Hand-over after the customer visit: 5-inch FPV freestyle quadcopter

The customer is a consumer brand that sells model aircraft and has them made under contract. It wants a ready-built 5-inch quadcopter for pilots who fly acrobatics through video goggles and don't want to build their own. It expects to sell 10,000 a year at a middle price, so cost matters, but pilots will forgive a few coins sooner than a weak frame.

What it must do:
- Give 16 N of thrust a rotor from a six-cell, 22.2 V pack. Full throttle comes in bursts of a few seconds, with hard flying in between.
- Weigh 427 g without pack and action camera.
- Carry the pilot's 225 g pack, about 40 mm wide and 45 mm high, and a 160 g action camera.
- Go into a bag compartment 340 mm square and 65 mm high with the propellers on and the video antenna unscrewed.
- Let the pilot set the flight camera anywhere from level to 35 degrees up.
- Let the pilot repair one damaged corner of the frame with hand tools while the boards stay in place.

It flies outdoors in dry weather and lands on grass, gravel and concrete. Crashes are part of the sport.

Pilots own spares, so these fits are fixed:
- XT60 battery plug
- boards on 30.5 x 30.5 mm M3 holes, and room to fit a 20 x 20 mm set instead
- motors on four M3 screws, opposite holes 16 mm apart
- propellers on M5
- a 19 mm analogue camera with M2 side threads
- an SMA video antenna
- the three-prong action camera joint with its M5 thumbscrew
- USB-C for settings, reached without opening the aircraft

The maker is a contract builder of small metal, plastic and electronic goods. It has no carbon laminate, which this trade normally uses for frames.

---

**What the thrust asks for**

Four rotors at 16 N give 64 N. If I hit the mass, the aircraft with pack and action camera weighs 812 g, so there is thrust to spare. The structure has to live with that thrust, and with crashes that nobody can put a figure on. I therefore size for thrust, keep a large reserve, and make the arms replaceable.

The propeller is 129.5 mm across with three blades. The ideal power for 16 N through that disc is 16^1.5 / √(2 x 1.2 x 0.0132) = 360 W. A small propeller reaches perhaps 64% of ideal, so I need about 565 W at the shaft, which is 0.18 N m at 30,000 rpm. A 2207 outrunner wound for 1,800 rpm/V has a torque constant of 0.0053 N m/A. It takes 34 A for that torque, and 15 A for the 0.08 N m that it can hold. The drive is direct, since any gear would add mass and something to strip in a crash.

**Where the motors go**

I want a true X, so that roll and pitch feel alike. The bag would allow a motor square of 210 mm, but the free length of each arm would grow from 85 to 111 mm and bend 2.2 times as far. A 140 mm square would run the rear blades into the tail. At 173 mm, a 245 mm diagonal, the rear discs pass 5.6 mm beside the tail housing and the tips stay 44 mm apart.

The pack lies on top. Under the belly it would be the landing gear, and the aircraft would need legs.

**Arms without carbon**

A one-piece frame is simple, but one bent arm scraps it. I use four separate arms, clamped between a bottom and a middle plate. One shape serves both hands when turned over.

Phenolic laminate is the obvious substitute for carbon. A solid 13 x 5 mm arm of it would bend about 3 mm under thrust, at a modulus of 8 GPa. Aluminium 7075-T6, 5 mm thick, is stiff enough to be cut open: windows take about 7 g out of each arm. Some 7.5 mm of metal is left on average, and the arm bends 16 x 85.5³ / (3 x 71,000 x 78) = 0.6 mm. The stress is highest at the first window: 16 N x 81 mm on 8.5 x 5 mm of metal gives 37 MPa, against a yield of about 500. So the arm yields near 220 N. With its motor it should ring at about 120 Hz. That is well under the 500 Hz of a loaded rotor, but each rotor passes it at 7,200 rpm, below hover speed. The shaking there has to be measured, and filtered from the gyro's signal if need be.

The rails beside the widest window under the leads are only 2.1 mm wide in 5 mm plate. A punch would distort them, so arms are routed. The two lower plates are 2 mm thick and are stamped, which 10,000 a year repays. The middle plate is 6061-T6, soft enough to flow into the press nuts for the stack screws. The top plate and the key between the arm roots only bear and insulate, so they are phenolic laminate at half the weight of aluminium.

**Boards, current and heat**

Four speed controllers out on the arms would each need supply leads and would sit where crashes land. One board for all four goes lowest in the stack, with its corners reaching toward the arms so that the motor leads are short. The flight controller sits 9.2 mm above it, face to face, on the same four screws, and each board has its own silicone grommets.

At 15 A a motor the pack gives at most 60 A, which is the usual rating of an XT60. Full throttle draws 136 A, and the plug takes that only in bursts. I estimate 8.4 W of loss at 60 A and a rise of 45 K in moving air. There is no heat sink, so I limit full throttle to 10 s. A propeller jammed in a crash could set the board alight, so the speed controller shuts off a blocked motor, which it knows by the missing back-EMF, until the pilot closes the throttle. From 120 °C it also cuts back the current. A 10 s burst after hard flying just gets there on a 35 °C day, at 35 + 45 + 40. A 470 µF capacitor lies between the front arms, and an anti-spark filter sits behind the socket. I leave out a fuse, because it would drop the aircraft. The radio disarms the motors, and pulling the plug isolates them.

Two 4 mm leads run forward from the tail. Three 1.8 mm leads run along each arm under a polycarbonate channel. Plugged harnesses join the boards, camera, transmitter and receiver.

**The motor as we build it**

The wound stator is bought and bonded on a turned and milled aluminium base. Two 684 bearings sit in its tube. Their static rating is roughly 200 N, against 16 N of thrust. That thrust pulls the shaft upward, so a screw, washer and O-ring under the lower bearing hold it down. The bell is an aluminium cap with a steel ring behind fourteen magnets, and teeth on the cap space them. The gap to the stator is 0.2 mm, so each bell is balanced after curing.

**Nose, skin and soft parts**

The camera hangs between two milled 7075 plates. Lugs behind it stop the tilt at 0 and at 40 degrees. Each nylon side panel slides down over the standoffs and is trapped by the top plate. Both have the same window, and the USB plug goes in through the left one. Guards, bumper, skid, tail housing and mounts are moulded in TPU, which takes knocks and grips small units by 0.3 mm of squeeze. TPU alone would creep and loosen the screws that clamp it, so those under motors, bumper and skid seat on 2 mm aluminium sleeves. The four screws of the action camera mount also hold the front of the top plate, and either could come loose over people. Their sleeves have a 7 mm flange, which covers 1.25 mm of the soft ear all round. Past a plain sleeve the screw head would cover only 0.6 mm, and the ear could pull off over it. These four screws have no thread lock in the model yet, and must get it. The four small screws of the battery and antenna sockets clamp the bare TPU of the tail housing, so thread lock keeps them from backing out when it creeps.

**Putting it together, and taking an arm off**

Arms and key go on the bottom plate, then the middle plate, screws, standoffs and transmitter. Motors follow, then the speed controller, whose pads are soldered while nothing covers them. The antenna pigtail is plugged before the tail housing goes down. Flight controller, cage, panels, receiver and top plate close it, and propellers go on last.

For a new arm, the motor comes off with its leads still soldered and the wire cover is peeled away. The arm screw comes out and the stack screw is slackened. The arm's slot is open at that screw. A rear arm draws out about 4.5 mm before its root meets the video transmitter, so it must then swing forward round the stack screw and come out past the transmitter. A front arm pulls straight out, but the top plate and the receiver mount must come off first, so that the panel can lift.

**Check against the brief**

- Thrust of 16 N a rotor: to be tested. The motor's peak torque just covers my estimate.
- Bursts of full throttle: to be tested for heat in board and plug. In still air the board can't carry flight current for long. The shut-off and the cut-back must be tried there too, with a propeller held fast.
- 427 g: missed. I estimate 489 g, 14.5% over. Laden that is 874 g, still 7.5 times less than the thrust. So 62 g must come off: I have to work out what lighter screws and bought units can save, since pilots forgive a few coins sooner than a weak frame, and only then what the side panels, TPU parts, arms and plates can spare, at some cost in crash strength. If that falls short, will the customer take a heavier aircraft?
- Pack and action camera: met for the pack, to be tested for the camera. At full thrust without the action camera, the pack presses on the top plate with 20 N, which stresses it to about 11 MPa, against a bending strength of roughly 100. The strap needs at most 2 x (40 + 49.5) = 179 of its 250 mm. The action camera presses on its soft prongs with 12 N and may shake there, which would call for a harder TPU.
- Bag: met, at 303 mm square and 55.3 mm high.
- Camera tilt: met, 0 to 40 degrees. The lens stands up to 3.4 mm ahead of the cage, so a head-on hit can reach it. The cage plates must be drawn further forward before release.
- Corner repair with the boards in place: met at the front, though it takes longer. To be tested at the rear, where the arm has to swing past the transmitter.
- Fixed fits: met, including the 20 x 20 mm holes through both lower plates. The USB window is 12.6 x 6.8 mm, for a plug of 12.35 x 6.5 mm.
- Dry outdoor use and rough landings: to be tested. The bearings have only shields against grit. Guards, bumper and skid have just 0.6 mm of screw head over them past their plain sleeves, so a hard scrape may pull them off. They need flanged sleeves too, and the guards wider recesses to take these.
- Crashes: to be tested. A hard one bends an arm where carbon might survive. If arms bend too easily, their windows must shrink, which adds mass.
- Middle price: not costed. Parts, tools and labour have to be priced for 10,000 a year.

The model that follows doesn't have the lower mass yet, nor the changes to cage plates, sleeves, guards and thread lock named above. These hold up its release, because some of them alter the moulds.

design.py (build123d, millimetres) builds the pieces and their assembly, and ends with product, the parts list, where each made piece names the folder of its shop programs. Its other words: bodies: what moves as one, the first standing still; joins: how the copies of a body hold; joints: a tree, each at 0 in the pose drawn; holds_by: the pair that keeps a setting, or hand, or load; stops: copies that meet at the end of a range; cables: drawn only; order: each copy with the way it comes from, and how far; show: about six seconds of the product at work; in_place: wound, tied or threaded where it sits; yearly: how many are made in a year; spec: the ratings, loads, sizes and flows of such a product; drives: what moves each axis; tools: tool points with their payload; balances: it walks, flies, swims or balances. Part 1 of 2:

FILE: design.py
"""5-inch FPV freestyle quadcopter, true X. The nose points to -Y, the aircraft's left is +X."""
import math

from build123d import *


# ---------------------------------------------------------------- levels above the floor
BOTTOM_Z, BOTTOM_T = 6, 2
ARM_Z, ARM_T = BOTTOM_Z + BOTTOM_T, 5
MIDDLE_Z, MIDDLE_T = ARM_Z + ARM_T, 2
DECK_Z = MIDDLE_Z + MIDDLE_T
TOP_Z, TOP_T = 38, 2
ROOF_Z = TOP_Z + TOP_T

# ---------------------------------------------------------------- frame
DIAGONAL = 245
REACH = DIAGONAL / 2
M3_HOLE, M2_HOLE = 3.2, 2.2
STACK = 30.5  # standard 30.5 x 30.5 board pattern
SMALL_STACK = 20  # standard 20 x 20 board pattern
POST_X, POST_Y, TAIL_POST_Y, POST_D = 12.5, 28, 79, 5
POST_THREAD, POST_DRILL, POST_CHAMFER = 8, 9, 0.3
VTX_Y = 55
WAIST_X, WAIST_Y, WAIST_R = 19, 9.1, 16
KEY_X, KEY_Y, KEY_FLAT, KEY_PLAY, KEY_HOLE = 14, 9, 8, 0.05, (18, 12)
ARM_ROOT_W, ARM_NECK_W, LOBE_END = 14, 12, 37
MOTOR_PCD = 16  # standard 16 x 16 motor pattern: opposite M3 holes 16 apart
SHAFT_HOLE = 7
ARM_WINDOWS = [(40, 56.5), (58.5, 76), (78, 96)]  # under the leads and their cover
ARM_WINDOW_W, NECK_WINDOW = (5, 8), (98, 114, 6)  # widths at the root and at the tip; from, to and width
ROOT_WINDOW = [(26, -6.5), (32.5, -6.5), (38, -2.5), (38, 2.5), (26, 3)]
PAD_SLOT = (19.5, 4.8)  # across the pad, under the bell
PRESS_NUT_D, PRESS_NUT_H = 4.2, 1.5  # shank and head of the M3 press nut
INSIDE_R = 1.6
MOTOR_PAD = [(-17, -ARM_NECK_W / 2, 10), (-6, -11.5, 14), (4, -13, 25), (19.5, -10, 1.2), (11.8, -3, 5),
             (10.2, 8.5, 9), (-3, 13.4, 11), (-17, ARM_NECK_W / 2, 10)]
FLOOR_X = 18.1  # one thickness of metal beside the cage's screws
NOSE = [(0, -77.8, 8), (9.5, -74.8, 4), (13, -75.6, 3), (FLOOR_X, -75.5, 1.5)]
VENT_X, VENT_W = 5.3, 5.5
VENTS = [(-7.5, 8), (4, 7), (15, 7), (40.5, 7), (55.5, 15)]  # middle and length
REAR_VENT = (70.5, 9)
PAD_X, PAD_T, STUD_D, STUD_H, STUD_PITCH = 14.3, 2.5, 1.3, 0.4, 2.1  # the mat alone stands 0.45 above the screw heads
STRAP_Y, STRAP_W, STRAP_T, STRAP_PITCH, STRAP_TURNS, STRAP_X = 1, 20, 1, 1.1, 3, 15.4
REAR_LANE, LANE_Z = (32.5, 53.5), TOP_Z - 2.5  # a second strap of the same width passes here

# ---------------------------------------------------------------- camera cage
CAGE_IN, CAGE_OUT, CAGE_WAIST = 11.5, 17.5, 15.5
CAGE_X = (CAGE_IN + CAGE_OUT) / 2
CAGE_BACK = -57
CAGE_WAIST_Z = (17.5, 30.5)
CAMERA_W, CAMERA_TILT, CAMERA_BACK = 19, 25, 8.5  # standard 19 mm micro camera
TONGUE_IN, TONGUE_OUT, TONGUE_R = CAMERA_W / 2, 12, 3
CAGE_TOP_Y, CAGE_FRONT_Y, CAGE_REAR_Y = -64.5, -71.9, -63
CAGE_THREAD, CAGE_DRILL = 6.5, 7.5  # blind hole in the foot
CAGE_WINDOW_Z, CAGE_POST_Y = (12.5, 32.5), -60.5
PIVOT_Y, PIVOT_Z = -67, 22.5
TILT_RANGE, STOP_IN = 40, 8  # the camera's back meets a lug at either end of its tilt
CAMERA_THREAD, WAVE_WASHER_H = 3.5, 0.5
LENS_SEAT, LENS_R, LENS_RISE = 11.6, 5.4, 1.2

# ---------------------------------------------------------------- soft parts and covers
SOFT_WALL, SOFT_PLAY, SOFT_GRIP = 1.6, 0.1, 0.3
SLEEVE_D, SLEEVE_L, GUARD_SQUEEZE = 4.5, 2, 0.2  # the motor screws seat on sleeves, which keep their tips 1 under the coils
GUARD_RIM_Z, GUARD_BEVEL, GUARD_TOP, GUARD_END, GUARD_SEAT = 7.5, 1, 13.3, -12.3, ARM_Z - SLEEVE_L - GUARD_SQUEEZE
GUARD_FOOT = [(0, 0), (3.8, 0, 5), (8.6, 4.2, 8), (12.1, GUARD_RIM_Z - GUARD_BEVEL), (12.1, GUARD_RIM_Z), (0, GUARD_RIM_Z)]
HEAD_ROOM = 6.2
SKID_SEAT, BUMPER_TOP, BUMPER_END, BUMPER_BEVEL = BOTTOM_Z - SLEEVE_L - GUARD_SQUEEZE, 8.7, -66.2, 0.5
COVER_FROM, COVER_L, COVER_W, COVER_TOP_W, COVER_H, COVER_WALL = 45.5, 51, 11, 9, 4, 1
MOUNT_EAR_T, MOUNT_BASE_T, MOUNT_EAR_R = SLEEVE_L + GUARD_SQUEEZE, 3.6, 4
MOUNT_FLANGE_D, MOUNT_FLANGE_T = 7, 0.5  # the sleeves' flanges hold the soft ears down
PRONG_Y, PRONG_Z, PRONG_R, PLINTH = -47.7, 48.5, 6.8, (22.2, 22, 0.6)
PRONG_T, PRONG_GAP, PRONG_OUT, PRONG_HOLE = 3, 3.2, 9.6, 5.2  # standard three-prong action camera joint, M5
PRONG_RING_D, PRONG_RING_H, PRONG_REACH = 10.5, 1.2, 7.7  # the slots clear the camera's prongs of radius 7.5
NUT_FLATS, NUT_BOSS_D, NUT_FLOOR = 8, 12.4, 1.4  # captive M5 nut in the right prong, for the camera's M5 x 20 thumbscrew
NUT_X = -(PRONG_T / 2 + PRONG_GAP + NUT_FLOOR)
EYE_Z, EYE_WALL, EYE_HOLE, PANEL_EYE_HOLE = 31.5, 1, POST_D + 0.1, POST_D + 0.4
PEG_X, PEG_Y, PEG_D = 13.3, 69, 3.6  # a peg of the receiver mount holds each panel's rear end
DRAFT = 1
DRAFT_SLOPE = math.tan(math.radians(DRAFT))

PANEL_X, PANEL_WALL, PANEL_MIDDLE_X, CHEEK_H = 16.5, 1.4, 20.5, 1
CHEVRON_H, CHEVRON_TOP_H, CHEVRON_KNEE_Z, COLLAR_H = 1.5, 0.3, 28, 0.8
HOOD_CREST = [(14, 28.6, 22.1), (31.5, 23, 14.5), (42, 23, 14.5)]  # z, x, y
HOOD_BACK, HOOD_FLANK = (-3.5, -6.5), (-7, 10.5)
PANEL_MIDDLE_Z, PANEL_TIP = (8.5, 40.5), 79
SHUT_OFF = 5  # the hoods' undersides lean, where the mould's halves shut on each other
PANEL_MIDDLE_TOP, PANEL_REAR_Z, HOOD_Z = 37.5, 15, 20.8
PANEL_FRONT, PANEL_REAR = CAGE_BACK + 0.3, 74.7
LAP_X, LAP_H = CAGE_OUT + 0.2, 1.2  # the lap over the cage passes the cage's top on its way down
USB_Z, USB_WINDOW = 31.7, (12.6, 6.8)  # it takes the standard USB-C plug's body of 12.35 x 6.5
USB_MOUTH_X = PANEL_MIDDLE_X - PANEL_WALL - 0.4  # the panel slides down past the socket
PANEL_VENT = (63.3, 19.5, 2.5)  # y, z, diameter

# ---------------------------------------------------------------- tail: "along" runs up the antenna, "over" square to it
TAIL_ANGLE = 40
TAIL = Plane(origin=(0, 0, 0), x_dir=(-1, 0, 0), z_dir=(0, math.cos(math.radians(TAIL_ANGLE)), math.sin(math.radians(TAIL_ANGLE))))
TAIL_X, TAIL_FRONT, TAIL_STEP, TAIL_WALL = 16.3, 75, 84.3, 2.5
XT_FACE, XT_OVER, XT_SCREW_X = 105, -31.2, 10.8
XT_W, XT_H, XT_PITCH = 16, 8.2, 7.2  # XT60 shroud and contacts
XT_ROOF, XT_HUMP, XT_CHIN = -25.3, -23.5, -38.5
XT_ROOM_X, XT_ROOM_H, SMA_ROOM_X, CORE_OUT_ALONG = 13.7, 8.6, 8.3, (77, 91)
SMA_FACE, SMA_OVER, SMA_CHIN, SMA_SCREW_X, CHIN_ROOT = 96.5, -46.6, -54, 6.1, 87.5
SMA_D, SMA_HOLE = 6.35, 6.5  # SMA, 1/4-36
LUG_IN, LUG_OUT = 12.5, 15.5
DIPOLE_Y, DIPOLE_Z, DIPOLE_D, DIPOLE_SPAN = 109.5, 13.8, 5.5, 148
LUG_HOLE = (118, 13.8, 2)
ANTENNA_HEAD, ANTENNA_HEAD_R = 178, 11.3
RX_Y, RX_SIZE, BUZZER_Y, BUZZER_D, BUZZER_H = 52.5, (19, 13, 4), 67.5, 9, 4.2
RX_ROOF_T, RX_STEP_Y = 1.5, 55
RX_Z = LANE_Z - RX_ROOF_T

# ---------------------------------------------------------------- 2207 motor: heights from the top of the arm
BASE_R, BASE_T, LUG_W = 11, 3, 5.6
BASE_NECK_D, STATOR_BORE, STATOR_SEAT_D = 12.6, 11, 10.97  # the seat leaves room for glue
STATOR_Z, STATOR_D, STATOR_H, SLOTS, POLES = 5.5, 22, 7, 12, 14
STATOR_TOP = STATOR_Z + STATOR_H
COIL_OVER, AIR_GAP, WINDING_TAIL_R = 1.5, 0.2, 7.6
JOURNAL_D, BEARING_D, BEARING_W, BEARING_RING_D = 4, 9, 4, 5.6  # bearing 684
LOWER_BEARING_Z, BASE_SHOULDER_D, BEARING_SEAT_D = 2, 8, BEARING_D - 0.01  # N7 seats
BELL_D, RING_Z, RING_H = 28.5, 4.6, 9.4
RING_BORE, SPIGOT_BORE = 25.5, 23.5  # the ring's wall carries the magnets' flux from pole to pole
CAP_Z = RING_Z + RING_H
CAP_RIM_Z, CAP_UNDER, SEAT_Z, SEAT_D = 16.4, 14.7, 18.5, 11
WINDOW_IN, WINDOW_OUT, WINDOW_FLOOR, WINDOW_PAIRS, WINDOW_R, NARROW_WINDOW_L = 6.2, 12.9, 14.5, 6, 0.85, 5.2
MAGNET_ARC, TOOTH_W, TOOTH_Z = 300 / POLES, 0.8, STATOR_TOP - 1.2  # teeth of the cap space the magnets
TOOTH_ANGLE = (MAGNET_ARC + 360 / POLES) / 2
PRESS, GLUE_PLAY, LEAD_IN, RING_BEVEL = 0.03, 0.03, 0.3, (0.4, 3.5)
SHAFT_D, SHAFT_PITCH, SHAFT_TOP, SHAFT_THREAD = 5, 0.8, 33, 10.5  # M5 propeller shaft
SHAFT_END, SHAFT_TAP_L = 1.35, 5
KEEPER_D, KEEPER_PITCH, KEEPER_DRILL, KEEPER_WASHER_T = 2.5, 0.45, 2.05, 0.5

# ---------------------------------------------------------------- 5.1 x 3.5 propeller
PROP_R, BLADES = 64.75, 3
HUB_D, HUB_H, HUB_BORE, HUB_BULGE = 12.6, 7.5, 5.1, 0.12  # for the M5 shaft
BLADE_EDGE = 0.7  # blunt edges
# radius, leading edge (across, up), trailing edge (across, up), thickness
BLADE = [(4, (3.2, 6.4), (-2.8, 1.6), 2.6), (10, (4.6, 7.4), (-4.2, 1.1), 2.3), (16, (5.8, 8), (-5.3, 0.6), 2), (24, (6.8, 7.6), (-5.8, 0.8), 1.8),
         (34, (7, 6.5), (-5.2, 1.5), 1.6), (45, (6.1, 5.3), (-4.4, 2.1), 1.45), (55, (4.3, 4.4), (-4, 2.3), 1.3), (61, (2.8, 4), (-3.7, 2.4), 1.2),
         (PROP_R - 0.1, (1.4, 3.7), (-3.3, 2.6), 1.1)]
CAMBER = 0.04

# ---------------------------------------------------------------- boards
BOARD_T, BOARD_HOLE = 1.6, 4
GROMMET_D, GROMMET_SHORT, GROMMET_LONG = 6, 1.2, 4.6
GROMMET_H = GROMMET_SHORT + BOARD_T + GROMMET_LONG
STACK_Z = DECK_Z + PRESS_NUT_H
ESC_Z = STACK_Z + GROMMET_SHORT
FC_Z = STACK_Z + GROMMET_H + GROMMET_LONG
STACK_TOP = STACK_Z + 2 * GROMMET_H
ESC_X, ESC_Y, ESC_EAR, ESC_EAR_W, ESC_TONGUE_X, ESC_TONGUE_Y = 18.5, 22, 29.5, 9.6, 7.5, 34
PHASE_PAD, PHASE_PITCH = 27.5, 3
BATTERY_PAD_X, BATTERY_PAD_Y, BATTERY_PAD_HOLE = 3.7, 30, 2.4
FC_W, FC_L = 37, 38
RX_PLUG_X, VTX_PLUG_X, PLUG_PITCH, PLUG_H = 2.6, -7.2, 1, 1.5  # JST SH
VTX_W, VTX_SPACER, VTX_H = 38.5, 1.5, 5.2
CAPACITOR_D, CAPACITOR_L, CAPACITOR_Y = 10, 16, -25.5
CAPACITOR_PAD_X, CAPACITOR_PAD_Y, CAPACITOR_PAD_HOLE = 6.9, -20.4, 0.9
CAPACITOR_PITCH, CAPACITOR_LEG_D, CAPACITOR_Z = 5, 0.6, ARM_Z + CAPACITOR_D / 2 + 0.5
FILTER_FROM, FILTER_TO = 77, 89
BATTERY_LEAD_D, PHASE_LEAD_D, SIGNAL_LEAD_D = 4, 1.8, 0.8  # 12, 20 and 30 AWG, silicone

# name, bearing of the arm, hand (1 anticlockwise from above), bearing of a blade
ROTORS = [("front left", -45, 1, -33), ("rear left", 45, -1, 34), ("rear right", 135, 1, 29), ("front right", -135, -1, -27)]
UP = (Align.CENTER, Align.CENTER, Align.MIN)
DOWN = (Align.CENTER, Align.CENTER, Align.MAX)


# ================================================================ sketches that several pieces use
def outline(corners):
    """A face from corners (x, y), or (x, y, radius) where they are rounded."""
    points, turns = [Vector(corner[:2]) for corner in corners], []
    for k, corner in enumerate(corners):
        here, radius = points[k], corner[2] if len(corner) > 2 else 0
        back, ahead = (points[k - 1] - here).normalized(), (points[(k + 1) % len(points)] - here).normalized()
        half = math.radians(back.get_angle(ahead)) / 2
        leg, rise = radius / math.tan(half), radius / math.sin(half) - radius
        turns.append((here + back * leg, here + (back + ahead).normalized() * rise, here + ahead * leg) if radius else (here,))
    with BuildSketch() as sketch:
        with BuildLine():
            for turn, following in zip(turns, turns[1:] + turns[:1]):
                if len(turn) > 1:
                    ThreePointArc(*turn)
                Line(turn[-1], following[0])
        make_face()
    return sketch.sketch


def both_sides(half):
    """The corners of a right half, and their mirror image about Y."""
    return half + [(-x, *rest) for x, *rest in reversed(half) if x]


def both_ends(quarter):
    """The corners of a quarter that runs from the X axis to the Y axis, all the way round."""
    return both_sides([(x, -y, *rest) for x, y, *rest in reversed(quarter) if y] + quarter)


def square(pitch, y=0):
    return [(sx * pitch / 2, y + sy * pitch / 2) for sx, sy in ((1, -1), (1, 1), (-1, 1), (-1, -1))]


def pair(x, y):
    return [(x, y), (-x, y)]


def polar(radius, angle):
    return radius * math.cos(math.radians(angle)), radius * math.sin(math.radians(angle))


def on_arm(along, across):
    """Frame X and Y of a point on the rear left arm; across counts outward."""
    return (along + across) / math.sqrt(2), (along - across) / math.sqrt(2)


def on_tail(along, over):
    """Frame Y and Z of a point on the tail."""
    point = TAIL.from_local_coords((0, over, along))
    return point.Y, point.Z


def lozenge(x, y, width, length, radius=INSIDE_R):
    """The corners of a slot along Y with pointed ends."""
    w, l = width / 2, length / 2 + 0.2
    return [(x + dx, y + dy, radius) for dx, dy in ((0, -l), (w, w * 0.6 - l), (w, l - w * 0.6), (0, l), (-w, l - w * 0.6), (-w, w * 0.6 - l))]


def window(x0, x1, y0, y1, radius=2):
    """The corners of a rounded rectangle."""
    return [(x0, y0, radius), (x1, y0, radius), (x1, y1, radius), (x0, y1, radius)]


def flat(z, corners):
    return Plane.XY.offset(z) * outline(corners)


def side(x, corners):
    """A face from corners (y, z) on the plane at x."""
    return Plane.YZ.offset(x) * outline(corners)


def turned(corners):
    """A half section from corners (radius, z)."""
    return Plane.XZ * outline(corners)


def plaque(x, height, bevel, corners):
    """A raised field with bevelled edges on a side wall."""
    with BuildPart() as field:
        extrude(side(x, corners), height, dir=(1, 0, 0), taper=math.degrees(math.atan2(bevel, height)))
    return field.part


def recess(x, depth, bevel, corners):
    """The solid that sinks such a field into a side wall."""
    return plaque(x - depth, depth, bevel, corners).mirror(Plane.YZ.offset(x - depth / 2))


STACK_HOLES = square(STACK)
POSTS = pair(POST_X, -POST_Y) + pair(POST_X, POST_Y)
TAIL_POSTS = pair(POST_X, TAIL_POST_Y)
VTX_HOLES = square(STACK, VTX_Y)
MOUNT_HOLES = pair(CAGE_X, CAGE_TOP_Y) + POSTS[:2]
MOTOR_HOLES = [polar(MOTOR_PCD / 2, 45 + 90 * k) for k in range(4)]


# ================================================================ frame
# Lightening windows: half width, from and to. The spine between the front ones carries the capacitor
FLOOR_WINDOWS = [(9, -6, 6), (8.8, 13, 32), (11.5, 35, 41.8), (12.5, 48.2, 61.8), (11.5, 68.2, 74.5), (8.8, 77.5, 82), (13.5, 85, 93)]
BAY_WINDOWS, SPINE_X = [(14.5, -51.5, -34), (8.8, -31, -13)], 2
LOBE_WINDOW = window(26.5, LOBE_END - 2.5, -3.5, 3.5)


def make_bottom_plate():
    edge = NOSE + [
        (FLOOR_X, -33, 2), (23.1, -33, 2), (33, -23.1, 2), (WAIST_X, -WAIST_Y, WAIST_R), (WAIST_X, WAIST_Y, WAIST_R), (33, 23.1, 2), (23.1, 33, 2),
        (19, 33, 2), (19, 44, 3), (15.5, 48, 3), (15.5, 62, 3), (19, 66, 3), (19, 74, 3), (17, 77, 3), (17, 92, 3), (13, 96, 2)]
    with BuildPart() as plate:
        extrude(outline(both_sides(edge)), BOTTOM_T, dir=(0, 0, 1))
        with BuildSketch():
            with Locations((0, -68)):
                SlotOverall(11, 8)
            with Locations((0, -57)):
                SlotOverall(14, 5)
            for x, y0, y1 in FLOOR_WINDOWS:
                add(outline(window(-x, x, y0, y1)))
            for way in (1, -1):
                for x, y0, y1 in BAY_WINDOWS:
                    add(outline(window(way * SPINE_X, way * x, y0, y1)))
            with PolarLocations(0, 4, start_angle=45):
                add(outline(LOBE_WINDOW))
        extrude(amount=BOTTOM_T, mode=Mode.SUBTRACT)
        with Locations(*STACK_HOLES, *square(SMALL_STACK), *POSTS, *TAIL_POSTS, *VTX_HOLES, *pair(CAGE_X, CAGE_FRONT_Y), *pair(CAGE_X, CAGE_REAR_Y)):
            Hole(M3_HOLE / 2)
        with Locations(*square(SMALL_STACK, VTX_Y)):
            Hole(M2_HOLE / 2)
    return plate.part


def arm_windows():
    start, end, (root_w, tip_w) = ARM_WINDOWS[0][0], ARM_WINDOWS[-1][1], ARM_WINDOW_W
    with BuildSketch() as windows:
        for near, far in ARM_WINDOWS:
            a, b = ((root_w + (tip_w - root_w) * (x - start) / (end - start)) / 2 for x in (near, far))
            add(outline([(near, -a, INSIDE_R), (far, -b, INSIDE_R), (far, b, INSIDE_R), (near, a, INSIDE_R)]))
        add(outline(window(*NECK_WINDOW[:2], -NECK_WINDOW[2] / 2, NECK_WINDOW[2] / 2, INSIDE_R)))
        add(outline([(*corner, INSIDE_R) for corner in ROOT_WINDOW]))
        with Locations((REACH, 0)):
            Circle(SHAFT_HOLE / 2)
            SlotOverall(*PAD_SLOT, rotation=90)
    return windows.sketch


def make_arm():
    """Along X from the middle of the frame. The other hand is the same arm turned over."""
    share = (ARM_ROOT_W / math.sqrt(2) + KEY_Y - KEY_FLAT) / (KEY_X - KEY_FLAT + KEY_Y)  # of the key's slanted edge
    root = [(22.6, 32.5, 3), (KEY_FLAT, 32.5, 3.5), (KEY_FLAT, KEY_Y, 0), (KEY_FLAT + share * (KEY_X - KEY_FLAT), (1 - share) * KEY_Y, 1)]
    root = [(*on_arm(x, y), radius) for x, y, radius in root]
    with BuildPart() as arm:
        extrude(outline([(REACH + x, y, radius) for x, y, radius in reversed(MOTOR_PAD)] + root), ARM_T, dir=(0, 0, 1))
        with BuildSketch():
            add(arm_windows())
            SlotCenterPoint((0, 0), on_arm(STACK / 2, STACK / 2), M3_HOLE)  # open, so that the arm pulls out and the boards stay on their screws
        extrude(amount=ARM_T, mode=Mode.SUBTRACT)
        fillet([e for e in arm.edges().filter_by(Axis.Z) if abs(abs(e.center().Y) - M3_HOLE / 2) < 0.01 and e.center().X < STACK / 2], 0.8)
        with Locations(on_arm(POST_X, POST_Y), *[(REACH + x, y) for x, y in MOTOR_HOLES]):
            Hole(M3_HOLE / 2)
    return arm.part


def make_centre_key():
    """The four arm roots butt against its slanted edges"""
    with BuildPart() as key:
        with BuildSketch():
            add(outline(both_ends([(KEY_X - KEY_PLAY, 0, 1), (KEY_FLAT - KEY_PLAY, KEY_Y, 1)])))
            SlotOverall(*KEY_HOLE, mode=Mode.SUBTRACT)
        extrude(amount=ARM_T)
    return key.part


def make_middle_plate():
    quarter = [(WAIST_X, WAIST_Y, WAIST_R), (*on_arm(LOBE_END, ARM_ROOT_W / 2), 1.5), (*on_arm(LOBE_END, -ARM_ROOT_W / 2), 1.5), (18.6, 28.5, INSIDE_R),
               (15, 32.3, 2), (KEY_FLAT, 32.3, 3.5), (KEY_FLAT, 15, 4)]
    with BuildPart() as plate:
        extrude(outline(both_ends(quarter)), MIDDLE_T, dir=(0, 0, 1))
        extrude(outline(both_ends([(10.5, 0, 3), (5, 8.5, 3)])), MIDDLE_T, dir=(0, 0, 1), mode=Mode.SUBTRACT)
        with Locations(*STACK_HOLES):
            Hole(PRESS_NUT_D / 2)
        with Locations(*POSTS, *square(SMALL_STACK)):
            Hole(M3_HOLE / 2)
    return plate.part


def make_top_plate():
    edge = [(8, -65, 6), (12, -68.3, 2), (18, -68.3, 3), (18, -60.5, 3), (13, -54, 4), (13, -38, 4), (16.6, -32, 3), (16.6, -24, 3),
            (15.3, -20, 4), (15.3, 20, 4), (16.6, 24, 3), (16.6, 32, 3), (14.8, 36, 4), (14.8, 51, 4), (TAIL_X, 54.5, 4), (TAIL_X, TAIL_STEP - 0.5, 3)]
    with BuildPart() as plate:
        extrude(outline(both_sides(edge)), TOP_T, dir=(0, 0, 1))
        with BuildSketch():
            for y, length in VENTS + [REAR_VENT, (-18, 7)]:
                for x, _ in pair(VENT_X, y):
                    add(outline(lozenge(x, y, VENT_W, length)))
            add(outline(lozenge(0, PRONG_Y, 12, 22)))
        extrude(amount=TOP_T, mode=Mode.SUBTRACT)
        with Locations(*MOUNT_HOLES, *POSTS[2:], *TAIL_POSTS):
            Hole(M3_HOLE / 2)
    return plate.part


NOTCH_IN, NOTCH_OUT, NOTCH_Y = VENT_X - VENT_W / 2, VENT_X + VENT_W / 2, REAR_VENT[0] - REAR_VENT[1] / 2
PAD_EDGE = both_sides([(0, -17.5, 3), (PAD_X, -10, 2), (PAD_X, 22.5, 1), (9, 25, 2), (9, 31, 2), (PAD_X, 33.5, 1), (PAD_X, 70, 2), (11.5, 75, 1), (NOTCH_OUT, 75, 1),
                       (NOTCH_OUT, NOTCH_Y + 1.5, 1.5), (VENT_X, NOTCH_Y - 0.2, 1.5), (NOTCH_IN, NOTCH_Y + 1.5, 1.5), (NOTCH_IN, 78, 1.5)])


def make_battery_pad():
    """A self-adhesive mat with a field of studs that grip the pack."""
    with BuildPart() as pad:
        with BuildSketch() as mat:
            add(outline(PAD_EDGE))
            for y, length in VENTS:
                for x, _ in pair(VENT_X, y):
                    add(outline(lozenge(x, y, VENT_W, length)), mode=Mode.SUBTRACT)
        extrude(amount=PAD_T - STUD_H, dir=(0, 0, 1))
        field = offset(mat.sketch, -STUD_D / 2 - 0.1, mode=Mode.PRIVATE).face()
        spots = [(column * STUD_PITCH, row * STUD_PITCH) for column in range(-6, 7) for row in range(-8, 38)]
        with BuildSketch(Plane.XY.offset(PAD_T - STUD_H)):
            with Locations(*[spot for spot in spots if field.is_inside(spot)]):
                Circle(STUD_D / 2)
        extrude(amount=STUD_H)
    return pad.part


def standoff(length):
    with BuildPart() as post:
        Cylinder(POST_D / 2, length, align=UP)
        chamfer(post.edges().filter_by(GeomType.CIRCLE), POST_CHAMFER)
        Cylinder(3 / 2, POST_THREAD, align=UP, mode=Mode.SUBTRACT)
        Cylinder(2.5 / 2, POST_DRILL, align=UP, mode=Mode.SUBTRACT)
        with Locations((0, 0, length)):
            Cylinder(3 / 2, POST_THREAD, align=DOWN, mode=Mode.SUBTRACT)
            Cylinder(2.5 / 2, POST_DRILL, align=DOWN, mode=Mode.SUBTRACT)
    return post.part


def make_short_standoff():
    return standoff(TOP_Z - DECK_Z)


def make_long_standoff():
    return standoff(TOP_Z - ARM_Z)


# ================================================================ camera cage
CAGE_EDGE = [(-74.5, ARM_Z, 0.5), (CAGE_BACK, ARM_Z, 0.5), (CAGE_BACK, TOP_Z, 0.5), (-68.3, TOP_Z, 0.5),
             (-69, 35.5, 3), (-77.3, 26.5, 3), (-77.3, 22, 3), (-74.5, 16, 3)]
CAGE_TONGUE = [(CAGE_POST_Y, 16.5, INSIDE_R), (PIVOT_Y - TONGUE_R, 20.2, TONGUE_R), (PIVOT_Y - TONGUE_R, 24.8, TONGUE_R), (CAGE_POST_Y, 28.5, INSIDE_R)]
CAGE_WINDOW = [(-66.5, CAGE_WINDOW_Z[1], INSIDE_R), (-73.3, 25.3, INSIDE_R), (-73.3, 20.5, INSIDE_R), (-69.5, 16, INSIDE_R), (-69.5, CAGE_WINDOW_Z[0], INSIDE_R),
               (CAGE_POST_Y, CAGE_WINDOW_Z[0], INSIDE_R), *CAGE_TONGUE, (CAGE_POST_Y, CAGE_WINDOW_Z[1], INSIDE_R)]
CAGE_POCKET = [corner for corner in CAGE_WINDOW if corner not in CAGE_TONGUE]
CAGE_BOSS = [(CAGE_BACK, 16.5), (CAGE_POST_Y, 16.5), *CAGE_TONGUE[1:3], (CAGE_POST_Y, 28.5), (CAGE_BACK, 28.5)]
STOP_Y, STOP_Z = PIVOT_Y + CAMERA_BACK, PIVOT_Z - CAMERA_BACK * math.tan(math.radians(TILT_RANGE / 2))
CAGE_STOP = [CAGE_BOSS[0], (CAGE_BACK, STOP_Z + (CAGE_BACK - STOP_Y) / math.tan(math.radians(TILT_RANGE))), (STOP_Y, STOP_Z), (STOP_Y, CAGE_BOSS[0][1])]


def make_left_cage_plate():
    low, high = CAGE_WAIST_Z
    ramp = CAGE_OUT - CAGE_WAIST
    with BuildPart() as cage:
        extrude(side(CAGE_IN, CAGE_EDGE), CAGE_OUT - CAGE_IN, dir=(1, 0, 0))
        extrude(side(CAGE_IN, CAGE_WINDOW), CAGE_OUT - CAGE_IN, dir=(1, 0, 0), mode=Mode.SUBTRACT)
        with BuildSketch(Plane.XZ.offset(50)):  # waist with 45 degree ramps
            Polygon((CAGE_OUT, low - ramp), (CAGE_OUT, high + ramp), (CAGE_WAIST, high), (CAGE_WAIST, low), align=None)
        extrude(amount=30, mode=Mode.SUBTRACT)
        extrude(side(TONGUE_OUT, CAGE_POCKET), CAGE_OUT, dir=(1, 0, 0), mode=Mode.SUBTRACT)  # the tongue lies sunk in the window
        extrude(side(TONGUE_IN, CAGE_BOSS), CAGE_IN - TONGUE_IN, dir=(1, 0, 0))
        extrude(side(STOP_IN, CAGE_STOP), TONGUE_IN - STOP_IN, dir=(1, 0, 0))
        with Locations(Plane.YZ.offset(CAGE_OUT) * Pos(PIVOT_Y, PIVOT_Z)):
            Hole(M2_HOLE / 2)
        with Locations((CAGE_X, CAGE_TOP_Y, TOP_Z)):
            Cylinder(3 / 2, TOP_Z - CAGE_WINDOW_Z[1] + 1, align=DOWN, mode=Mode.SUBTRACT)
        with Locations((CAGE_X, CAGE_REAR_Y, ARM_Z)):
            Cylinder(3 / 2, CAGE_WINDOW_Z[0] - ARM_Z + 1, align=UP, mode=Mode.SUBTRACT)
        with Locations((CAGE_X, CAGE_FRONT_Y, ARM_Z)):
            Cylinder(3 / 2, CAGE_THREAD, align=UP, mode=Mode.SUBTRACT)
            Cylinder(2.5 / 2, CAGE_DRILL, align=UP, mode=Mode.SUBTRACT)
    return cage.part


def make_right_cage_plate():
    with BuildPart() as cage:
        add(mirror(make_left_cage_plate(), Plane.YZ, mode=Mode.PRIVATE))
    return cage.part


# ================================================================ side panels
PANEL_EDGE = [(PANEL_FRONT, ARM_Z), (-33.3, ARM_Z), (-33.3, 21), (-19.5, HOOD_Z), (-11, 16.5), (-8, 16.5), (-8, 12.5), (-6, 10.5), (6, 10.5), (8, 12.5), (8, 16.5),
              (11, 16.5), (19.5, HOOD_Z), (33.3, 21), (34.5, 16.5), (38, PANEL_REAR_Z), (PANEL_TIP, PANEL_REAR_Z), (PANEL_TIP, 21.5), (PANEL_REAR, 25.8), (PANEL_REAR, TOP_Z),
              (REAR_LANE[1] + 1, TOP_Z), (REAR_LANE[1], LANE_Z), (REAR_LANE[0], LANE_Z), (REAR_LANE[0] - 0.3, TOP_Z),
              (23, TOP_Z), (19, PANEL_MIDDLE_TOP), (-19, PANEL_MIDDLE_TOP), (-23, TOP_Z),
              (PANEL_FRONT, TOP_Z), (PANEL_FRONT, 27), (-59, 25.5), (-59, 19.5), (PANEL_FRONT, 18)]
# x, y and diameter of the hole, x of the wall's outer face, top
PANEL_EYES = [(POST_X, y, PANEL_EYE_HOLE, PANEL_X, TOP_Z) for y in (-POST_Y, POST_Y)] + [(PEG_X, PEG_Y, PEG_D + 0.2, PANEL_X + CHEVRON_TOP_H, TOP_Z - RX_ROOF_T)]


def panel_form(inward=0):
    """The faceted outer face of the left panel, or a face that far inward of it, as a solid that runs on past its edges."""
    (low, high), eaves = PANEL_MIDDLE_Z, HOOD_CREST[0][0]
    with BuildPart(mode=Mode.PRIVATE) as middle:
        extrude(side(10, both_sides([(12, low), (12, high)])), PANEL_MIDDLE_X - 10, dir=(1, 0, 0))
        for way in (-1, 1):  # hoods over the arm roots
            loft([flat(z, [(x, way * y), *[(10, way * (y + dy * (10 - x) / dx)) for dx, dy in (HOOD_BACK, HOOD_FLANK)]]) for z, x, y in HOOD_CREST], ruled=True)
        add(plaque(PANEL_MIDDLE_X, 2, 2, [(-10.5, 7.5), (10.5, 7.5), (10.5, 17), (5.5, 23.5), (-5.5, 23.5), (-10.5, 17)]))  # bulge between the arms
    with BuildPart(mode=Mode.PRIVATE) as wall:
        extrude(side(0, [(-80, -10), (100, -10), (100, 60), (-80, 60)]), PANEL_X, dir=(1, 0, 0))
        add(plaque(PANEL_X, CHEEK_H, 1.2, [(-70, 0), (-25.5, 0), (-25.5, 35.5), (-31.5, 29.8), (-70, 29.8)]))  # cheek
        add(plaque(PANEL_X + CHEEK_H, LAP_H, LAP_H, [(-68, 16.6), (-49.5, 16.6), (-37.8, 28.4), (-68, 28.4)]))  # lap over the cage
        lean = Plane((PANEL_X + CHEVRON_TOP_H, 0, TOP_Z), z_dir=(TOP_Z - CHEVRON_KNEE_Z, 0, CHEVRON_H - CHEVRON_TOP_H))
        add(plaque(PANEL_X, CHEVRON_H, 2, [(36.5, 5), (90, 5), (90, 46), (59.5, 46), (36.5, 21.5)]).split(lean, Keep.BOTTOM))  # chevron
        add(recess(PANEL_X + CHEVRON_H, CHEVRON_H - CHEVRON_TOP_H, 1.4, [(64.5, 26.8), (88, 26.8), (88, 50.3)]), mode=Mode.SUBTRACT)  # corner behind the chevron
        add(plaque(PANEL_X, COLLAR_H, 1, [(16, 12), (41, 12), (41, 18.2), (32.5, 27.5), (32.5, 33), (39, 41), (16, 41)]))  # collar round the rear hood
        add(recess(PANEL_X, 2, 2.2, [(-62, 32), (-42.5, 32), (-31, 45), (-62, 45)]), mode=Mode.SUBTRACT)  # scoop
    with BuildPart() as form:
        add(middle.part.moved(Pos(-inward, 0, 0)))
        rim = both_sides([(9, low), (9, eaves), (50, eaves), (50, high)])
        extrude(side(PANEL_X - PANEL_WALL, rim), 15, dir=(1, 0, 0), taper=SHUT_OFF, mode=Mode.INTERSECT)
        add(wall.part.moved(Pos(-inward, 0, 0)))
    return form.part


def panel_eye(x, y, hole, wall, top):
    """An eye on the inside of the wall"""
    root, r = wall - 0.2, hole / 2 + EYE_WALL
    with BuildPart() as eye:
        plan = [(root, y - r - 0.1), (root, y + r + 0.1), (x - r, y + r - 0.1, r - 0.3), (x - r, y - r + 0.1, r - 0.3)]
        extrude(flat(EYE_Z - 1, plan), top - EYE_Z + 2, dir=(0, 0, 1))
        extrude(side(root, [(y - 8, EYE_Z), (y + 8, EYE_Z), (y + 8, top), (y - 8, top)]), 10, dir=(-1, 0, 0), taper=DRAFT, mode=Mode.INTERSECT)
    return eye.part


def make_left_panel():
    with BuildPart() as panel:
        add(panel_form())
        add(plaque(PANEL_X + CHEVRON_H, 0.9, 0.9, [(54, 10), (85, 10), (85, 26.5), (61.5, 26.5), (54, 19)]))  # field on the chevron
        add(plaque(PANEL_X, 0.6, 0.6, [(31, 26), (44, 26), (50, 33.5), (31, 33.5)]))  # field ahead of the chevron
        add(panel_form(PANEL_WALL), mode=Mode.SUBTRACT)
        extrude(side(5, PANEL_EDGE), 30, dir=(1, 0, 0), mode=Mode.INTERSECT)
        with Locations((LAP_X, PANEL_FRONT, ARM_Z)):
            Box(10, 10, TOP_Z, align=(Align.MAX, Align.MAX, Align.MIN), mode=Mode.SUBTRACT)
        for x, y, hole, wall, top in PANEL_EYES:
            add(panel_eye(x, y, hole, wall, top))
            with Locations((x, y, TOP_Z)):
                Cylinder(hole / 2, TOP_Z - EYE_Z + 1, align=DOWN, mode=Mode.SUBTRACT)
        add(recess(PANEL_MIDDLE_X, 0.6, 1.2, both_sides([(7.5, 26), (7.5, 39)])), mode=Mode.SUBTRACT)  # field round the USB window
        with BuildSketch(Plane.YZ.offset(PANEL_X)):
            with Locations((0, USB_Z)):
                RectangleRounded(*USB_WINDOW, 1.5)
            with Locations(PANEL_VENT[:2]):
                Circle(PANEL_VENT[2] / 2)
        extrude(amount=6, mode=Mode.SUBTRACT)
    return panel.part


def make_right_panel():
    with BuildPart() as panel:
        add(mirror(make_left_panel(), Plane.YZ, mode=Mode.PRIVATE))
    return panel.part


def wire_cover_section():
    foot, top, wall = COVER_W / 2, COVER_TOP_W / 2, COVER_WALL
    return both_sides([(top - wall * 0.7, COVER_H - wall), (foot - wall * 1.4, 0), (foot, 0), (top, COVER_H)])


def make_wire_cover():
    with BuildPart() as cover:
        extrude(side(0, wire_cover_section()), COVER_L, dir=(1, 0, 0))
    return cover.part


# ================================================================ soft parts
def rim_cup(edge, parting, bevel, floor, top):
    """A soft cup that fits round the edge of a plate, drafted above the parting and bevelled below it."""
    with BuildPart() as cup:
        with BuildSketch(Plane.XY.offset(parting)):
            add(edge)
            offset(amount=SOFT_PLAY + SOFT_WALL)
        extrude(amount=top - parting, taper=DRAFT)
        extrude(cup.faces().sort_by(Axis.Z)[0], bevel, taper=45)
        with BuildSketch(Plane.XY.offset(floor)):
            add(edge)
            offset(amount=SOFT_PLAY)
        extrude(amount=top - floor, taper=-DRAFT, mode=Mode.SUBTRACT)
    return cup.part


def make_left_guard():
    """Under the front left and the rear right motor; the arm comes in from -X."""
    pad = outline([(-30, -ARM_NECK_W / 2), *MOTOR_PAD, (-30, ARM_NECK_W / 2)])
    with BuildPart() as guard:
        add(rim_cup(pad, GUARD_RIM_Z, GUARD_BEVEL, ARM_Z, GUARD_TOP))
        split(bisect_by=Plane((GUARD_END, 0, GUARD_RIM_Z), z_dir=(1, 0, -DRAFT_SLOPE)))
        revolve(turned(GUARD_FOOT), Axis.Z)
        revolve(turned([(0, 2.5), (2.5, 2.5), (SHAFT_HOLE / 2, ARM_Z), (0, ARM_Z)]), Axis.Z, mode=Mode.SUBTRACT)  # cored
        with Locations(*MOTOR_HOLES):
            Cone(HEAD_ROOM / 2 + 0.1, HEAD_ROOM / 2, GUARD_SEAT, align=UP, mode=Mode.SUBTRACT)
            Hole((SLEEVE_D - SOFT_PLAY) / 2)
    return guard.part


def make_right_guard():
    with BuildPart() as guard:
        add(mirror(make_left_guard(), Plane.XZ, mode=Mode.PRIVATE))
    return guard.part


def make_nose_bumper():
    nose = outline(both_sides(NOSE + [(FLOOR_X, -55)]))
    with BuildPart() as bumper:
        add(rim_cup(nose, SKID_SEAT + BUMPER_BEVEL, BUMPER_BEVEL, BOTTOM_Z, BUMPER_TOP))
        split(bisect_by=Plane((0, BUMPER_END, SKID_SEAT + BUMPER_BEVEL), z_dir=(0, -1, -DRAFT_SLOPE)))
        extrude(flat(0, both_sides([(6, -73, 2), (10, -65)])), BUMPER_TOP, dir=(0, 0, 1), mode=Mode.SUBTRACT)
        with Locations(*pair(CAGE_X, CAGE_FRONT_Y)):
            Hole((SLEEVE_D - SOFT_PLAY) / 2)
    return bumper.part


def make_tail_skid():
    """A bar under the rear standoffs with a hole for each screw."""
    with BuildPart() as skid:
        with BuildSketch(Plane.XY.offset(SKID_SEAT)):
            with Locations((0, 1.5)):
                RectangleRounded(2 * 17, 13, 3)
        extrude(amount=BOTTOM_Z - SKID_SEAT)
        chamfer(skid.edges().group_by(Axis.Z)[0], 0.7)
        with Locations(*pair(POST_X, 0)):
            Hole((SLEEVE_D - SOFT_PLAY) / 2)
    return skid.part


def nut_pocket():
    """A little tighter than the nut, which lies on a flat"""
    with BuildPart() as pocket:
        with BuildSketch(Plane.YZ.offset(NUT_X) * Pos(PRONG_Y, PRONG_Z - ROOF_Z)):
            RegularPolygon((NUT_FLATS - SOFT_GRIP) / 2, 6, major_radius=False)
        extrude(amount=-PRONG_OUT, taper=-DRAFT / 2)
    return pocket.part


def make_action_camera_mount():
    front, rear, r = CAGE_TOP_Y, -POST_Y, MOUNT_EAR_R
    edge = [(8, front - 0.5, 6), (11.5, front - r, 2), (CAGE_X + r - 0.3, front - r, 3), (CAGE_X + r - 0.3, front + r, 3), (12.5, -54.5, 4), (12.5, -37.5, 4),
            (POST_X + r, rear - r, 3), (POST_X + r, rear + r, 3), (9.5, rear + r, 2), (6.5, rear + 1, 5)]
    hole_z, slot_floor = PRONG_Z - ROOF_Z, PRONG_Z - ROOF_Z - PRONG_REACH
    with BuildPart() as mount:
        extrude(outline(both_sides(edge)), MOUNT_BASE_T, dir=(0, 0, 1))
        chamfer(mount.edges().group_by(Axis.Z)[-1], 1.2)
        with BuildSketch(Plane.XY.offset(MOUNT_BASE_T) * Pos(0, PRONG_Y)):
            RectangleRounded(*PLINTH[:2], 2.5)
        extrude(amount=PLINTH[2], taper=45)
        with Locations(*[(x, y, MOUNT_EAR_T) for x, y in MOUNT_HOLES]):
            Cylinder(r + 0.4, MOUNT_BASE_T, align=UP, mode=Mode.SUBTRACT)
        prongs = [(PRONG_Y + y, *rest) for y, *rest in both_sides([(PRONG_R + 1.2, 1), (PRONG_R - 0.8, hole_z + PRONG_R, PRONG_R - 0.2)])]
        extrude(side(-PRONG_OUT, prongs), 2 * PRONG_OUT, dir=(1, 0, 0))
        with BuildSketch(Plane.XY.offset(slot_floor)):
            with Locations(*pair((PRONG_T + PRONG_GAP) / 2, PRONG_Y)):
                Rectangle(PRONG_GAP - 0.1, 2 * PRONG_R + 3)
        extrude(amount=2 * PRONG_R + 3, taper=-DRAFT / 2, mode=Mode.SUBTRACT)
        chamfer([e for e in mount.edges() if abs(abs(e.center().X) - PRONG_OUT) < 0.01 and e.center().Z > MOUNT_BASE_T + 1], 0.8)
        for way, d in ((1, PRONG_RING_D), (-1, NUT_BOSS_D)):
            with Locations(Plane((way * PRONG_OUT, PRONG_Y, hole_z), z_dir=(way, 0, 0))):
                Cone(d / 2, d / 2 - 0.8, PRONG_RING_H, align=UP)
        add(nut_pocket(), mode=Mode.SUBTRACT)
        with Locations(Plane.YZ * Pos(PRONG_Y, hole_z)):
            Cylinder(PRONG_HOLE / 2, 4 * PRONG_OUT, mode=Mode.SUBTRACT)
        with Locations(*MOUNT_HOLES):
            Hole((SLEEVE_D - SOFT_PLAY) / 2)
    return mount.part


def tail_socket_room():
    """The room for the XT60 and its filter; it opens forward and down"""
    floor, ceiling = XT_OVER - XT_ROOM_H / 2, XT_OVER + XT_ROOM_H / 2
    back, step = XT_FACE - TAIL_WALL, (TAIL_STEP + ceiling * math.sin(math.radians(TAIL_ANGLE))) / math.cos(math.radians(TAIL_ANGLE))
    section = [on_tail(40, floor), on_tail(back, floor), on_tail(back, ceiling), on_tail(step, ceiling), (TAIL_STEP, 45), (35, 45), (35, on_tail(40, floor)[1])]
    with BuildPart() as room:
        extrude(side(-XT_ROOM_X, section), 2 * XT_ROOM_X, dir=(1, 0, 0))
    return room.part


def tail_antenna_room():
    """The channel for the SMA socket and the two coaxial leads; it opens forward and down"""
    with BuildPart() as room:
        section = both_sides([(SMA_ROOM_X, SMA_CHIN + TAIL_WALL), (SMA_ROOM_X, XT_OVER - XT_ROOM_H / 2)])
        extrude(TAIL.offset(SMA_FACE - TAIL_WALL) * outline(section), 54, dir=-TAIL.z_dir)
    return room.part


def tail_core_out():
    """It thins the flanks from below, and lets the receiver's lead out"""
    start, end = CORE_OUT_ALONG
    with BuildPart() as room:
        extrude(TAIL.offset(start) * outline(both_sides([(LUG_IN - 0.2, -95), (LUG_IN - 0.2, XT_CHIN, 1)])), end - start, dir=TAIL.z_dir)
    return room.part


def tail_ports():
    """The openings of both sockets and their screws."""
    with BuildPart() as ports:
        with BuildSketch(TAIL.offset(XT_FACE - TAIL_WALL)):
            with Locations((0, XT_OVER)):
                RectangleRounded(XT_W + 0.2, XT_H + 0.2, 2)
            with Locations(*pair(XT_SCREW_X, XT_OVER)):
                Circle(2.7 / 2)
        extrude(amount=TAIL_WALL + 1)
        with BuildSketch(TAIL.offset(SMA_FACE - TAIL_WALL)):
            with Locations((0, SMA_OVER)):
                Circle(SMA_HOLE / 2)
            with Locations(*pair(SMA_SCREW_X, SMA_OVER)):
                Circle(M2_HOLE / 2)
        extrude(amount=TAIL_WALL + 1)
    return ports.part

def make_tail_housing():
    roof_start = (TAIL_STEP + XT_ROOF * math.sin(math.radians(TAIL_ANGLE))) / math.cos(math.radians(TAIL_ANGLE))
    flank = [(TAIL_FRONT, ARM_Z), (96, ARM_Z), on_tail(CHIN_ROOT, SMA_CHIN), on_tail(CHIN_ROOT, XT_CHIN), on_tail(XT_FACE, XT_CHIN), on_tail(XT_FACE, XT_ROOF),
             on_tail(roof_start, XT_ROOF), (TAIL_STEP, EYE_Z), (TAIL_FRONT, EYE_Z)]
    lug = [(94, 9.3), (121, 9.3, 2), (124.5, 15, 2), (119.5, 19.3, 3), (94, 19.3)]
    rib = [(80, ARM_Z - 1), (99.5, ARM_Z - 1), (96.5, 13), (96.5, 21.5), (93.5, 25.5), (89.5, 25.5), (86.5, 22), (86.5, 14)]
    with BuildPart() as tail:
        extrude(side(-TAIL_X, flank), 2 * TAIL_X, dir=(1, 0, 0))
        for start, over, bevel in ((96, XT_CHIN, 2), (85, XT_ROOF, -1)):  # bevels along the hood
            for way in (1, -1):
                corner = [(way * TAIL_X, over + bevel), (way * (TAIL_X - abs(bevel)), over), (way * TAIL_X, over)]
                extrude(TAIL.offset(start) * outline(corner), XT_FACE + 1 - start, dir=TAIL.z_dir, mode=Mode.SUBTRACT)
        chin = Plane(TAIL.from_local_coords((0, SMA_CHIN, 0)), x_dir=(1, 0, 0), z_dir=TAIL.y_dir)
        antenna_block = both_sides([(TAIL_X, CHIN_ROOT), (14.5, SMA_FACE - 3), (11.5, SMA_FACE)])
        extrude(chin * outline(antenna_block), XT_CHIN - SMA_CHIN, dir=TAIL.y_dir)
        hump = [(11.2, XT_ROOF), (9.3, XT_HUMP)] + [(x + dx, XT_HUMP - deep) for x in (5.5, 1.9) for dx, deep in ((0.5, 0), (0, 0.4), (-0.5, 0))]
        extrude(TAIL.offset(XT_FACE) * outline(both_sides(hump)), 20, dir=-TAIL.z_dir)
        with Locations((0, TAIL_STEP, EYE_Z)):
            Box(2 * TAIL_X, 20, 20, align=(Align.CENTER, Align.MAX, Align.MIN), mode=Mode.SUBTRACT)
        with BuildPart(mode=Mode.PRIVATE) as left:
            add(plaque(TAIL_X - 1.5, 3, 1.5, rib))
            extrude(side(LUG_IN, lug), LUG_OUT - LUG_IN, dir=(1, 0, 0))
            with Locations(Plane.YZ * Pos(DIPOLE_Y, DIPOLE_Z)):
                Hole((DIPOLE_D - SOFT_GRIP) / 2)
            with Locations(Plane.YZ * Pos(*LUG_HOLE[:2])):
                Hole(LUG_HOLE[2] / 2)
            split(bisect_by=Plane.XY.offset(ARM_Z))
        add([left.part, left.part.mirror(Plane.YZ)])
        for room in (tail_socket_room(), tail_antenna_room(), tail_core_out(), tail_ports()):
            add(room, mode=Mode.SUBTRACT)
        with Locations(*TAIL_POSTS):
            Hole(EYE_HOLE / 2)
    return tail.part


def make_receiver_mount():
    """A roof under the top plate with pockets and two pegs below it; its ears go over the rear standoffs, and its front steps down under the strap."""
    under = TOP_Z - RX_ROOF_T
    rx_w, rx_l, _ = RX_SIZE
    roof = [(15.2, RX_STEP_Y, 2), (15.2, TAIL_FRONT + 0.3), (TAIL_X, TAIL_FRONT + 0.3), (TAIL_X, TAIL_STEP - 0.3)]
    with BuildPart() as mount:
        extrude(flat(under, both_sides(roof)), RX_ROOF_T, dir=(0, 0, 1))
        with BuildSketch(Plane.XY.offset(under)):
            with Locations(*pair((TAIL_X + SMA_ROOM_X + 0.2) / 2, (TAIL_FRONT + TAIL_STEP) / 2)):
                Rectangle(TAIL_X - SMA_ROOM_X - 0.2, TAIL_STEP - TAIL_FRONT - 0.6)
            with Locations(*pair(PEG_X, PEG_Y)):
                Circle(PEG_D / 2)
        extrude(amount=EYE_Z - under, taper=DRAFT)
        with BuildSketch(Plane.XY.offset(under)):  # pockets
            with Locations((0, RX_Y)):
                RectangleRounded(rx_w + 3, rx_l + 3, 1.5)
        extrude(amount=RX_Z - 3 - under, taper=DRAFT / 2)
        with Locations((0, RX_STEP_Y, LANE_Z)):
            Box(2 * TAIL_X, 2 * rx_l, TOP_Z - LANE_Z, align=(Align.CENTER, Align.MAX, Align.MIN), mode=Mode.SUBTRACT)
        with Locations((0, RX_Y, RX_Z)):
            Box(rx_w - SOFT_GRIP, rx_l - SOFT_GRIP, 4, align=DOWN, mode=Mode.SUBTRACT)
        with BuildSketch(Plane.XY.offset(under)):
            with Locations((0, BUZZER_Y)):
                Circle(BUZZER_D / 2 + 1.5)
                Circle((BUZZER_D - SOFT_GRIP) / 2, mode=Mode.SUBTRACT)
        extrude(amount=-3)
        with Locations(*TAIL_POSTS):
            Hole(EYE_HOLE / 2)
    return mount.part


# ================================================================ motor
def make_motor_base():
    upper = STATOR_TOP - BEARING_W
    lower = LOWER_BEARING_Z + BEARING_W
    bore, shoulder, seat = BEARING_SEAT_D / 2, BASE_SHOULDER_D / 2, STATOR_SEAT_D / 2
    with BuildPart() as base:
        revolve(turned([(bore + LEAD_IN, 0), (BASE_R, 0), (BASE_R, BASE_T), (BASE_NECK_D / 2, BASE_T), (BASE_NECK_D / 2, STATOR_Z), (seat, STATOR_Z),
                        (seat, STATOR_TOP - LEAD_IN), (seat - LEAD_IN, STATOR_TOP), (bore + LEAD_IN, STATOR_TOP), (bore, STATOR_TOP - LEAD_IN),
                        (bore, upper), (shoulder, upper), (shoulder, lower), (bore, lower), (bore, LEAD_IN)]), Axis.Z)
        extrude(base_cross(), STATOR_TOP, dir=(0, 0, 1), mode=Mode.INTERSECT)
        with Locations(*MOTOR_HOLES):
            Cylinder(3 / 2, BASE_T, align=UP, mode=Mode.SUBTRACT)
    return base.part


def base_cross():
    """Four lugs round the bearing tube."""
    with BuildSketch() as cross:
        for angle in (45, -45):
            SlotCenterToCenter(MOTOR_PCD, LUG_W, rotation=angle)
        Circle(BASE_NECK_D / 2 + 0.3)
        fillet([v for v in cross.vertices() if math.hypot(v.X, v.Y) < BASE_NECK_D / 2 + 0.5], 1.6)
    return cross.sketch


def bell_windows():
    """Wide and narrow windows in turn, between twelve spokes."""
    wide = [(*polar(WINDOW_IN, -11), WINDOW_R), (*polar(WINDOW_OUT + 0.2, -20), WINDOW_R), (WINDOW_OUT + 0.4, 0, 10),
            (*polar(WINDOW_OUT + 0.2, 20), WINDOW_R), (*polar(WINDOW_IN, 11), WINDOW_R)]
    with BuildSketch() as windows:
        with PolarLocations(0, WINDOW_PAIRS):
            add(outline(wide))
        with PolarLocations(WINDOW_OUT - NARROW_WINDOW_L / 2, WINDOW_PAIRS, start_angle=180 / WINDOW_PAIRS):
            SlotOverall(NARROW_WINDOW_L, 2 * WINDOW_R + 0.2)
    return windows.sketch


BELL_TOP = [(BELL_D / 2, CAP_Z), (BELL_D / 2, CAP_RIM_Z, 1), (SEAT_D / 2 + 1.5, CAP_RIM_Z, 1), (SEAT_D / 2, SEAT_Z)]


def magnet_tooth():
    """It reaches across the spigot."""
    with BuildSketch() as tooth:
        with PolarLocations((SPIGOT_BORE + RING_BORE) / 4, 1, start_angle=TOOTH_ANGLE):
            Rectangle(RING_BORE - SPIGOT_BORE, TOOTH_W)
    return tooth.sketch


def make_bell_cap():
    spigot = (RING_BORE - GLUE_PLAY) / 2
    with BuildPart() as cap:
        revolve(turned([(SHAFT_D / 2, CAP_UNDER), (SPIGOT_BORE / 2, CAP_UNDER), (SPIGOT_BORE / 2, TOOTH_Z), (spigot, TOOTH_Z), (spigot, CAP_Z),
                        *BELL_TOP, (SHAFT_D / 2, SEAT_Z)]), Axis.Z)
        with BuildSketch(Plane.XY.offset(TOOTH_Z)):  # a gap for each magnet
            Circle(BELL_D)
            with PolarLocations(0, POLES):
                add(magnet_tooth(), mode=Mode.SUBTRACT)
        extrude(amount=STATOR_TOP - TOOTH_Z, mode=Mode.SUBTRACT)
        extrude(Plane.XY.offset(WINDOW_FLOOR) * bell_windows(), SEAT_Z, dir=(0, 0, 1), mode=Mode.SUBTRACT)
    return cap.part


def make_flux_ring():
    inner, outer = RING_BORE / 2, BELL_D / 2
    with BuildPart() as ring:
        revolve(turned([(inner, RING_Z), (outer - RING_BEVEL[0], RING_Z), (outer, RING_Z + RING_BEVEL[1]),
                        (outer, CAP_Z), (inner + LEAD_IN, CAP_Z), (inner, CAP_Z - LEAD_IN)]), Axis.Z)
    return ring.part


def make_motor_shaft():
    journal, seat, collar, thread = JOURNAL_D / 2, (SHAFT_D + PRESS) / 2, BEARING_RING_D / 2, SHAFT_D / 2
    with BuildPart() as shaft:
        revolve(turned([(KEEPER_D / 2, SHAFT_END), (journal - 0.2, SHAFT_END), (journal, SHAFT_END + 0.2), (journal, STATOR_TOP),
                        (collar, STATOR_TOP), (collar, CAP_UNDER),
                        (seat, CAP_UNDER), (seat, SEAT_Z), (thread, SEAT_Z + LEAD_IN), (thread, SHAFT_TOP - 0.5), (thread - 0.5, SHAFT_TOP),
                        (KEEPER_DRILL / 2, SHAFT_TOP), (KEEPER_DRILL / 2, SHAFT_END + SHAFT_TAP_L), (KEEPER_D / 2, SHAFT_END + SHAFT_TAP_L)]), Axis.Z)
    return shaft.part


def make_stator_core():
    with BuildPart() as core:
        with BuildSketch(Plane.XY.offset(STATOR_Z)):
            Circle(STATOR_D / 2)
            Circle(STATOR_D / 2 - 0.7, mode=Mode.SUBTRACT)
            with PolarLocations(STATOR_D / 2, SLOTS, start_angle=180 / SLOTS):
                Rectangle(3, 1.4, mode=Mode.SUBTRACT)
            with PolarLocations(8.4, SLOTS):
                Rectangle(4.4, 1.6)
            Circle(6.6)
            Circle(STATOR_BORE / 2, mode=Mode.SUBTRACT)
        extrude(amount=STATOR_H)
    return core.part


def make_winding():
    """Twelve coils, the ring of their crossovers and the sleeved tail for the three leads."""
    middle = STATOR_Z + STATOR_H / 2
    with BuildPart(mode=Mode.PRIVATE) as coil:
        with BuildSketch(Plane.YZ.offset(6.8) * Pos(0, middle)):
            RectangleRounded(3.3, STATOR_H + 2 * COIL_OVER, 1.4)
            Rectangle(1.6, STATOR_H, mode=Mode.SUBTRACT)
        extrude(amount=3.2)
    with BuildPart() as winding:
        with PolarLocations(0, SLOTS):
            add(coil.part)
        revolve(turned([(6.6, STATOR_Z - 1.1), (WINDING_TAIL_R, STATOR_Z - 1.1), (WINDING_TAIL_R, STATOR_Z - 0.3), (6.6, STATOR_Z - 0.3)]), Axis.Z)
        with Locations((-WINDING_TAIL_R, 0, 1)):
            Box(1, 5.4, STATOR_Z - 1.9, align=UP)
    return winding.part


def make_magnet():
    with BuildPart() as magnet:
        inner, outer = STATOR_D / 2 + AIR_GAP, RING_BORE / 2 - 0.02
        revolve(turned([(inner, STATOR_Z), (outer, STATOR_Z), (outer, STATOR_TOP), (inner, STATOR_TOP)]), Axis.Z, MAGNET_ARC)
    return magnet.part


def ring(bore, outside, height):
    with BuildPart() as plain:
        Cylinder(outside / 2, height, align=UP)
        Hole(bore / 2)
    return plain.part


def make_bearing_outer_ring():
    return ring(6.1, BEARING_D, BEARING_W)


def make_bearing_inner_ring():
    return ring(JOURNAL_D, BEARING_RING_D, BEARING_W)


def make_shaft_o_ring():
    with BuildPart() as o_ring:
        Torus(JOURNAL_D / 2 + 0.4, 0.4)
    return o_ring.part


def make_shaft_washer():
    return ring(2.7, 6, KEEPER_WASHER_T)


# ================================================================ propellers
def blade_line(row, share):
    """The point of a blade section's camber line at that share of the chord, from the leading edge."""
    lead, trail = Vector(row[0], *row[1]), Vector(row[0], *row[2])
    return lead + (trail - lead) * share + Vector(0, 0, (lead.Y - trail.Y) * CAMBER * 4 * share * (1 - share))


def blade_section(row):
    shares = (0, 0.1, 0.3, 0.55, 0.8, 1)
    fullness = (0, 0.62, 1, 0.9, 0.6, 0)
    half = [Vector(0, 0, BLADE_EDGE + (row[3] - BLADE_EDGE) * full) / 2 for full in fullness]
    upper = [blade_line(row, share) + h for share, h in zip(shares, half)]
    lower = [blade_line(row, share) - h for share, h in zip(shares, half)]
    with BuildLine() as section:
        Spline(*upper)
        Line(upper[-1], lower[-1])
        Spline(*reversed(lower))
        Line(lower[0], upper[0])
    return Face(section.wire())
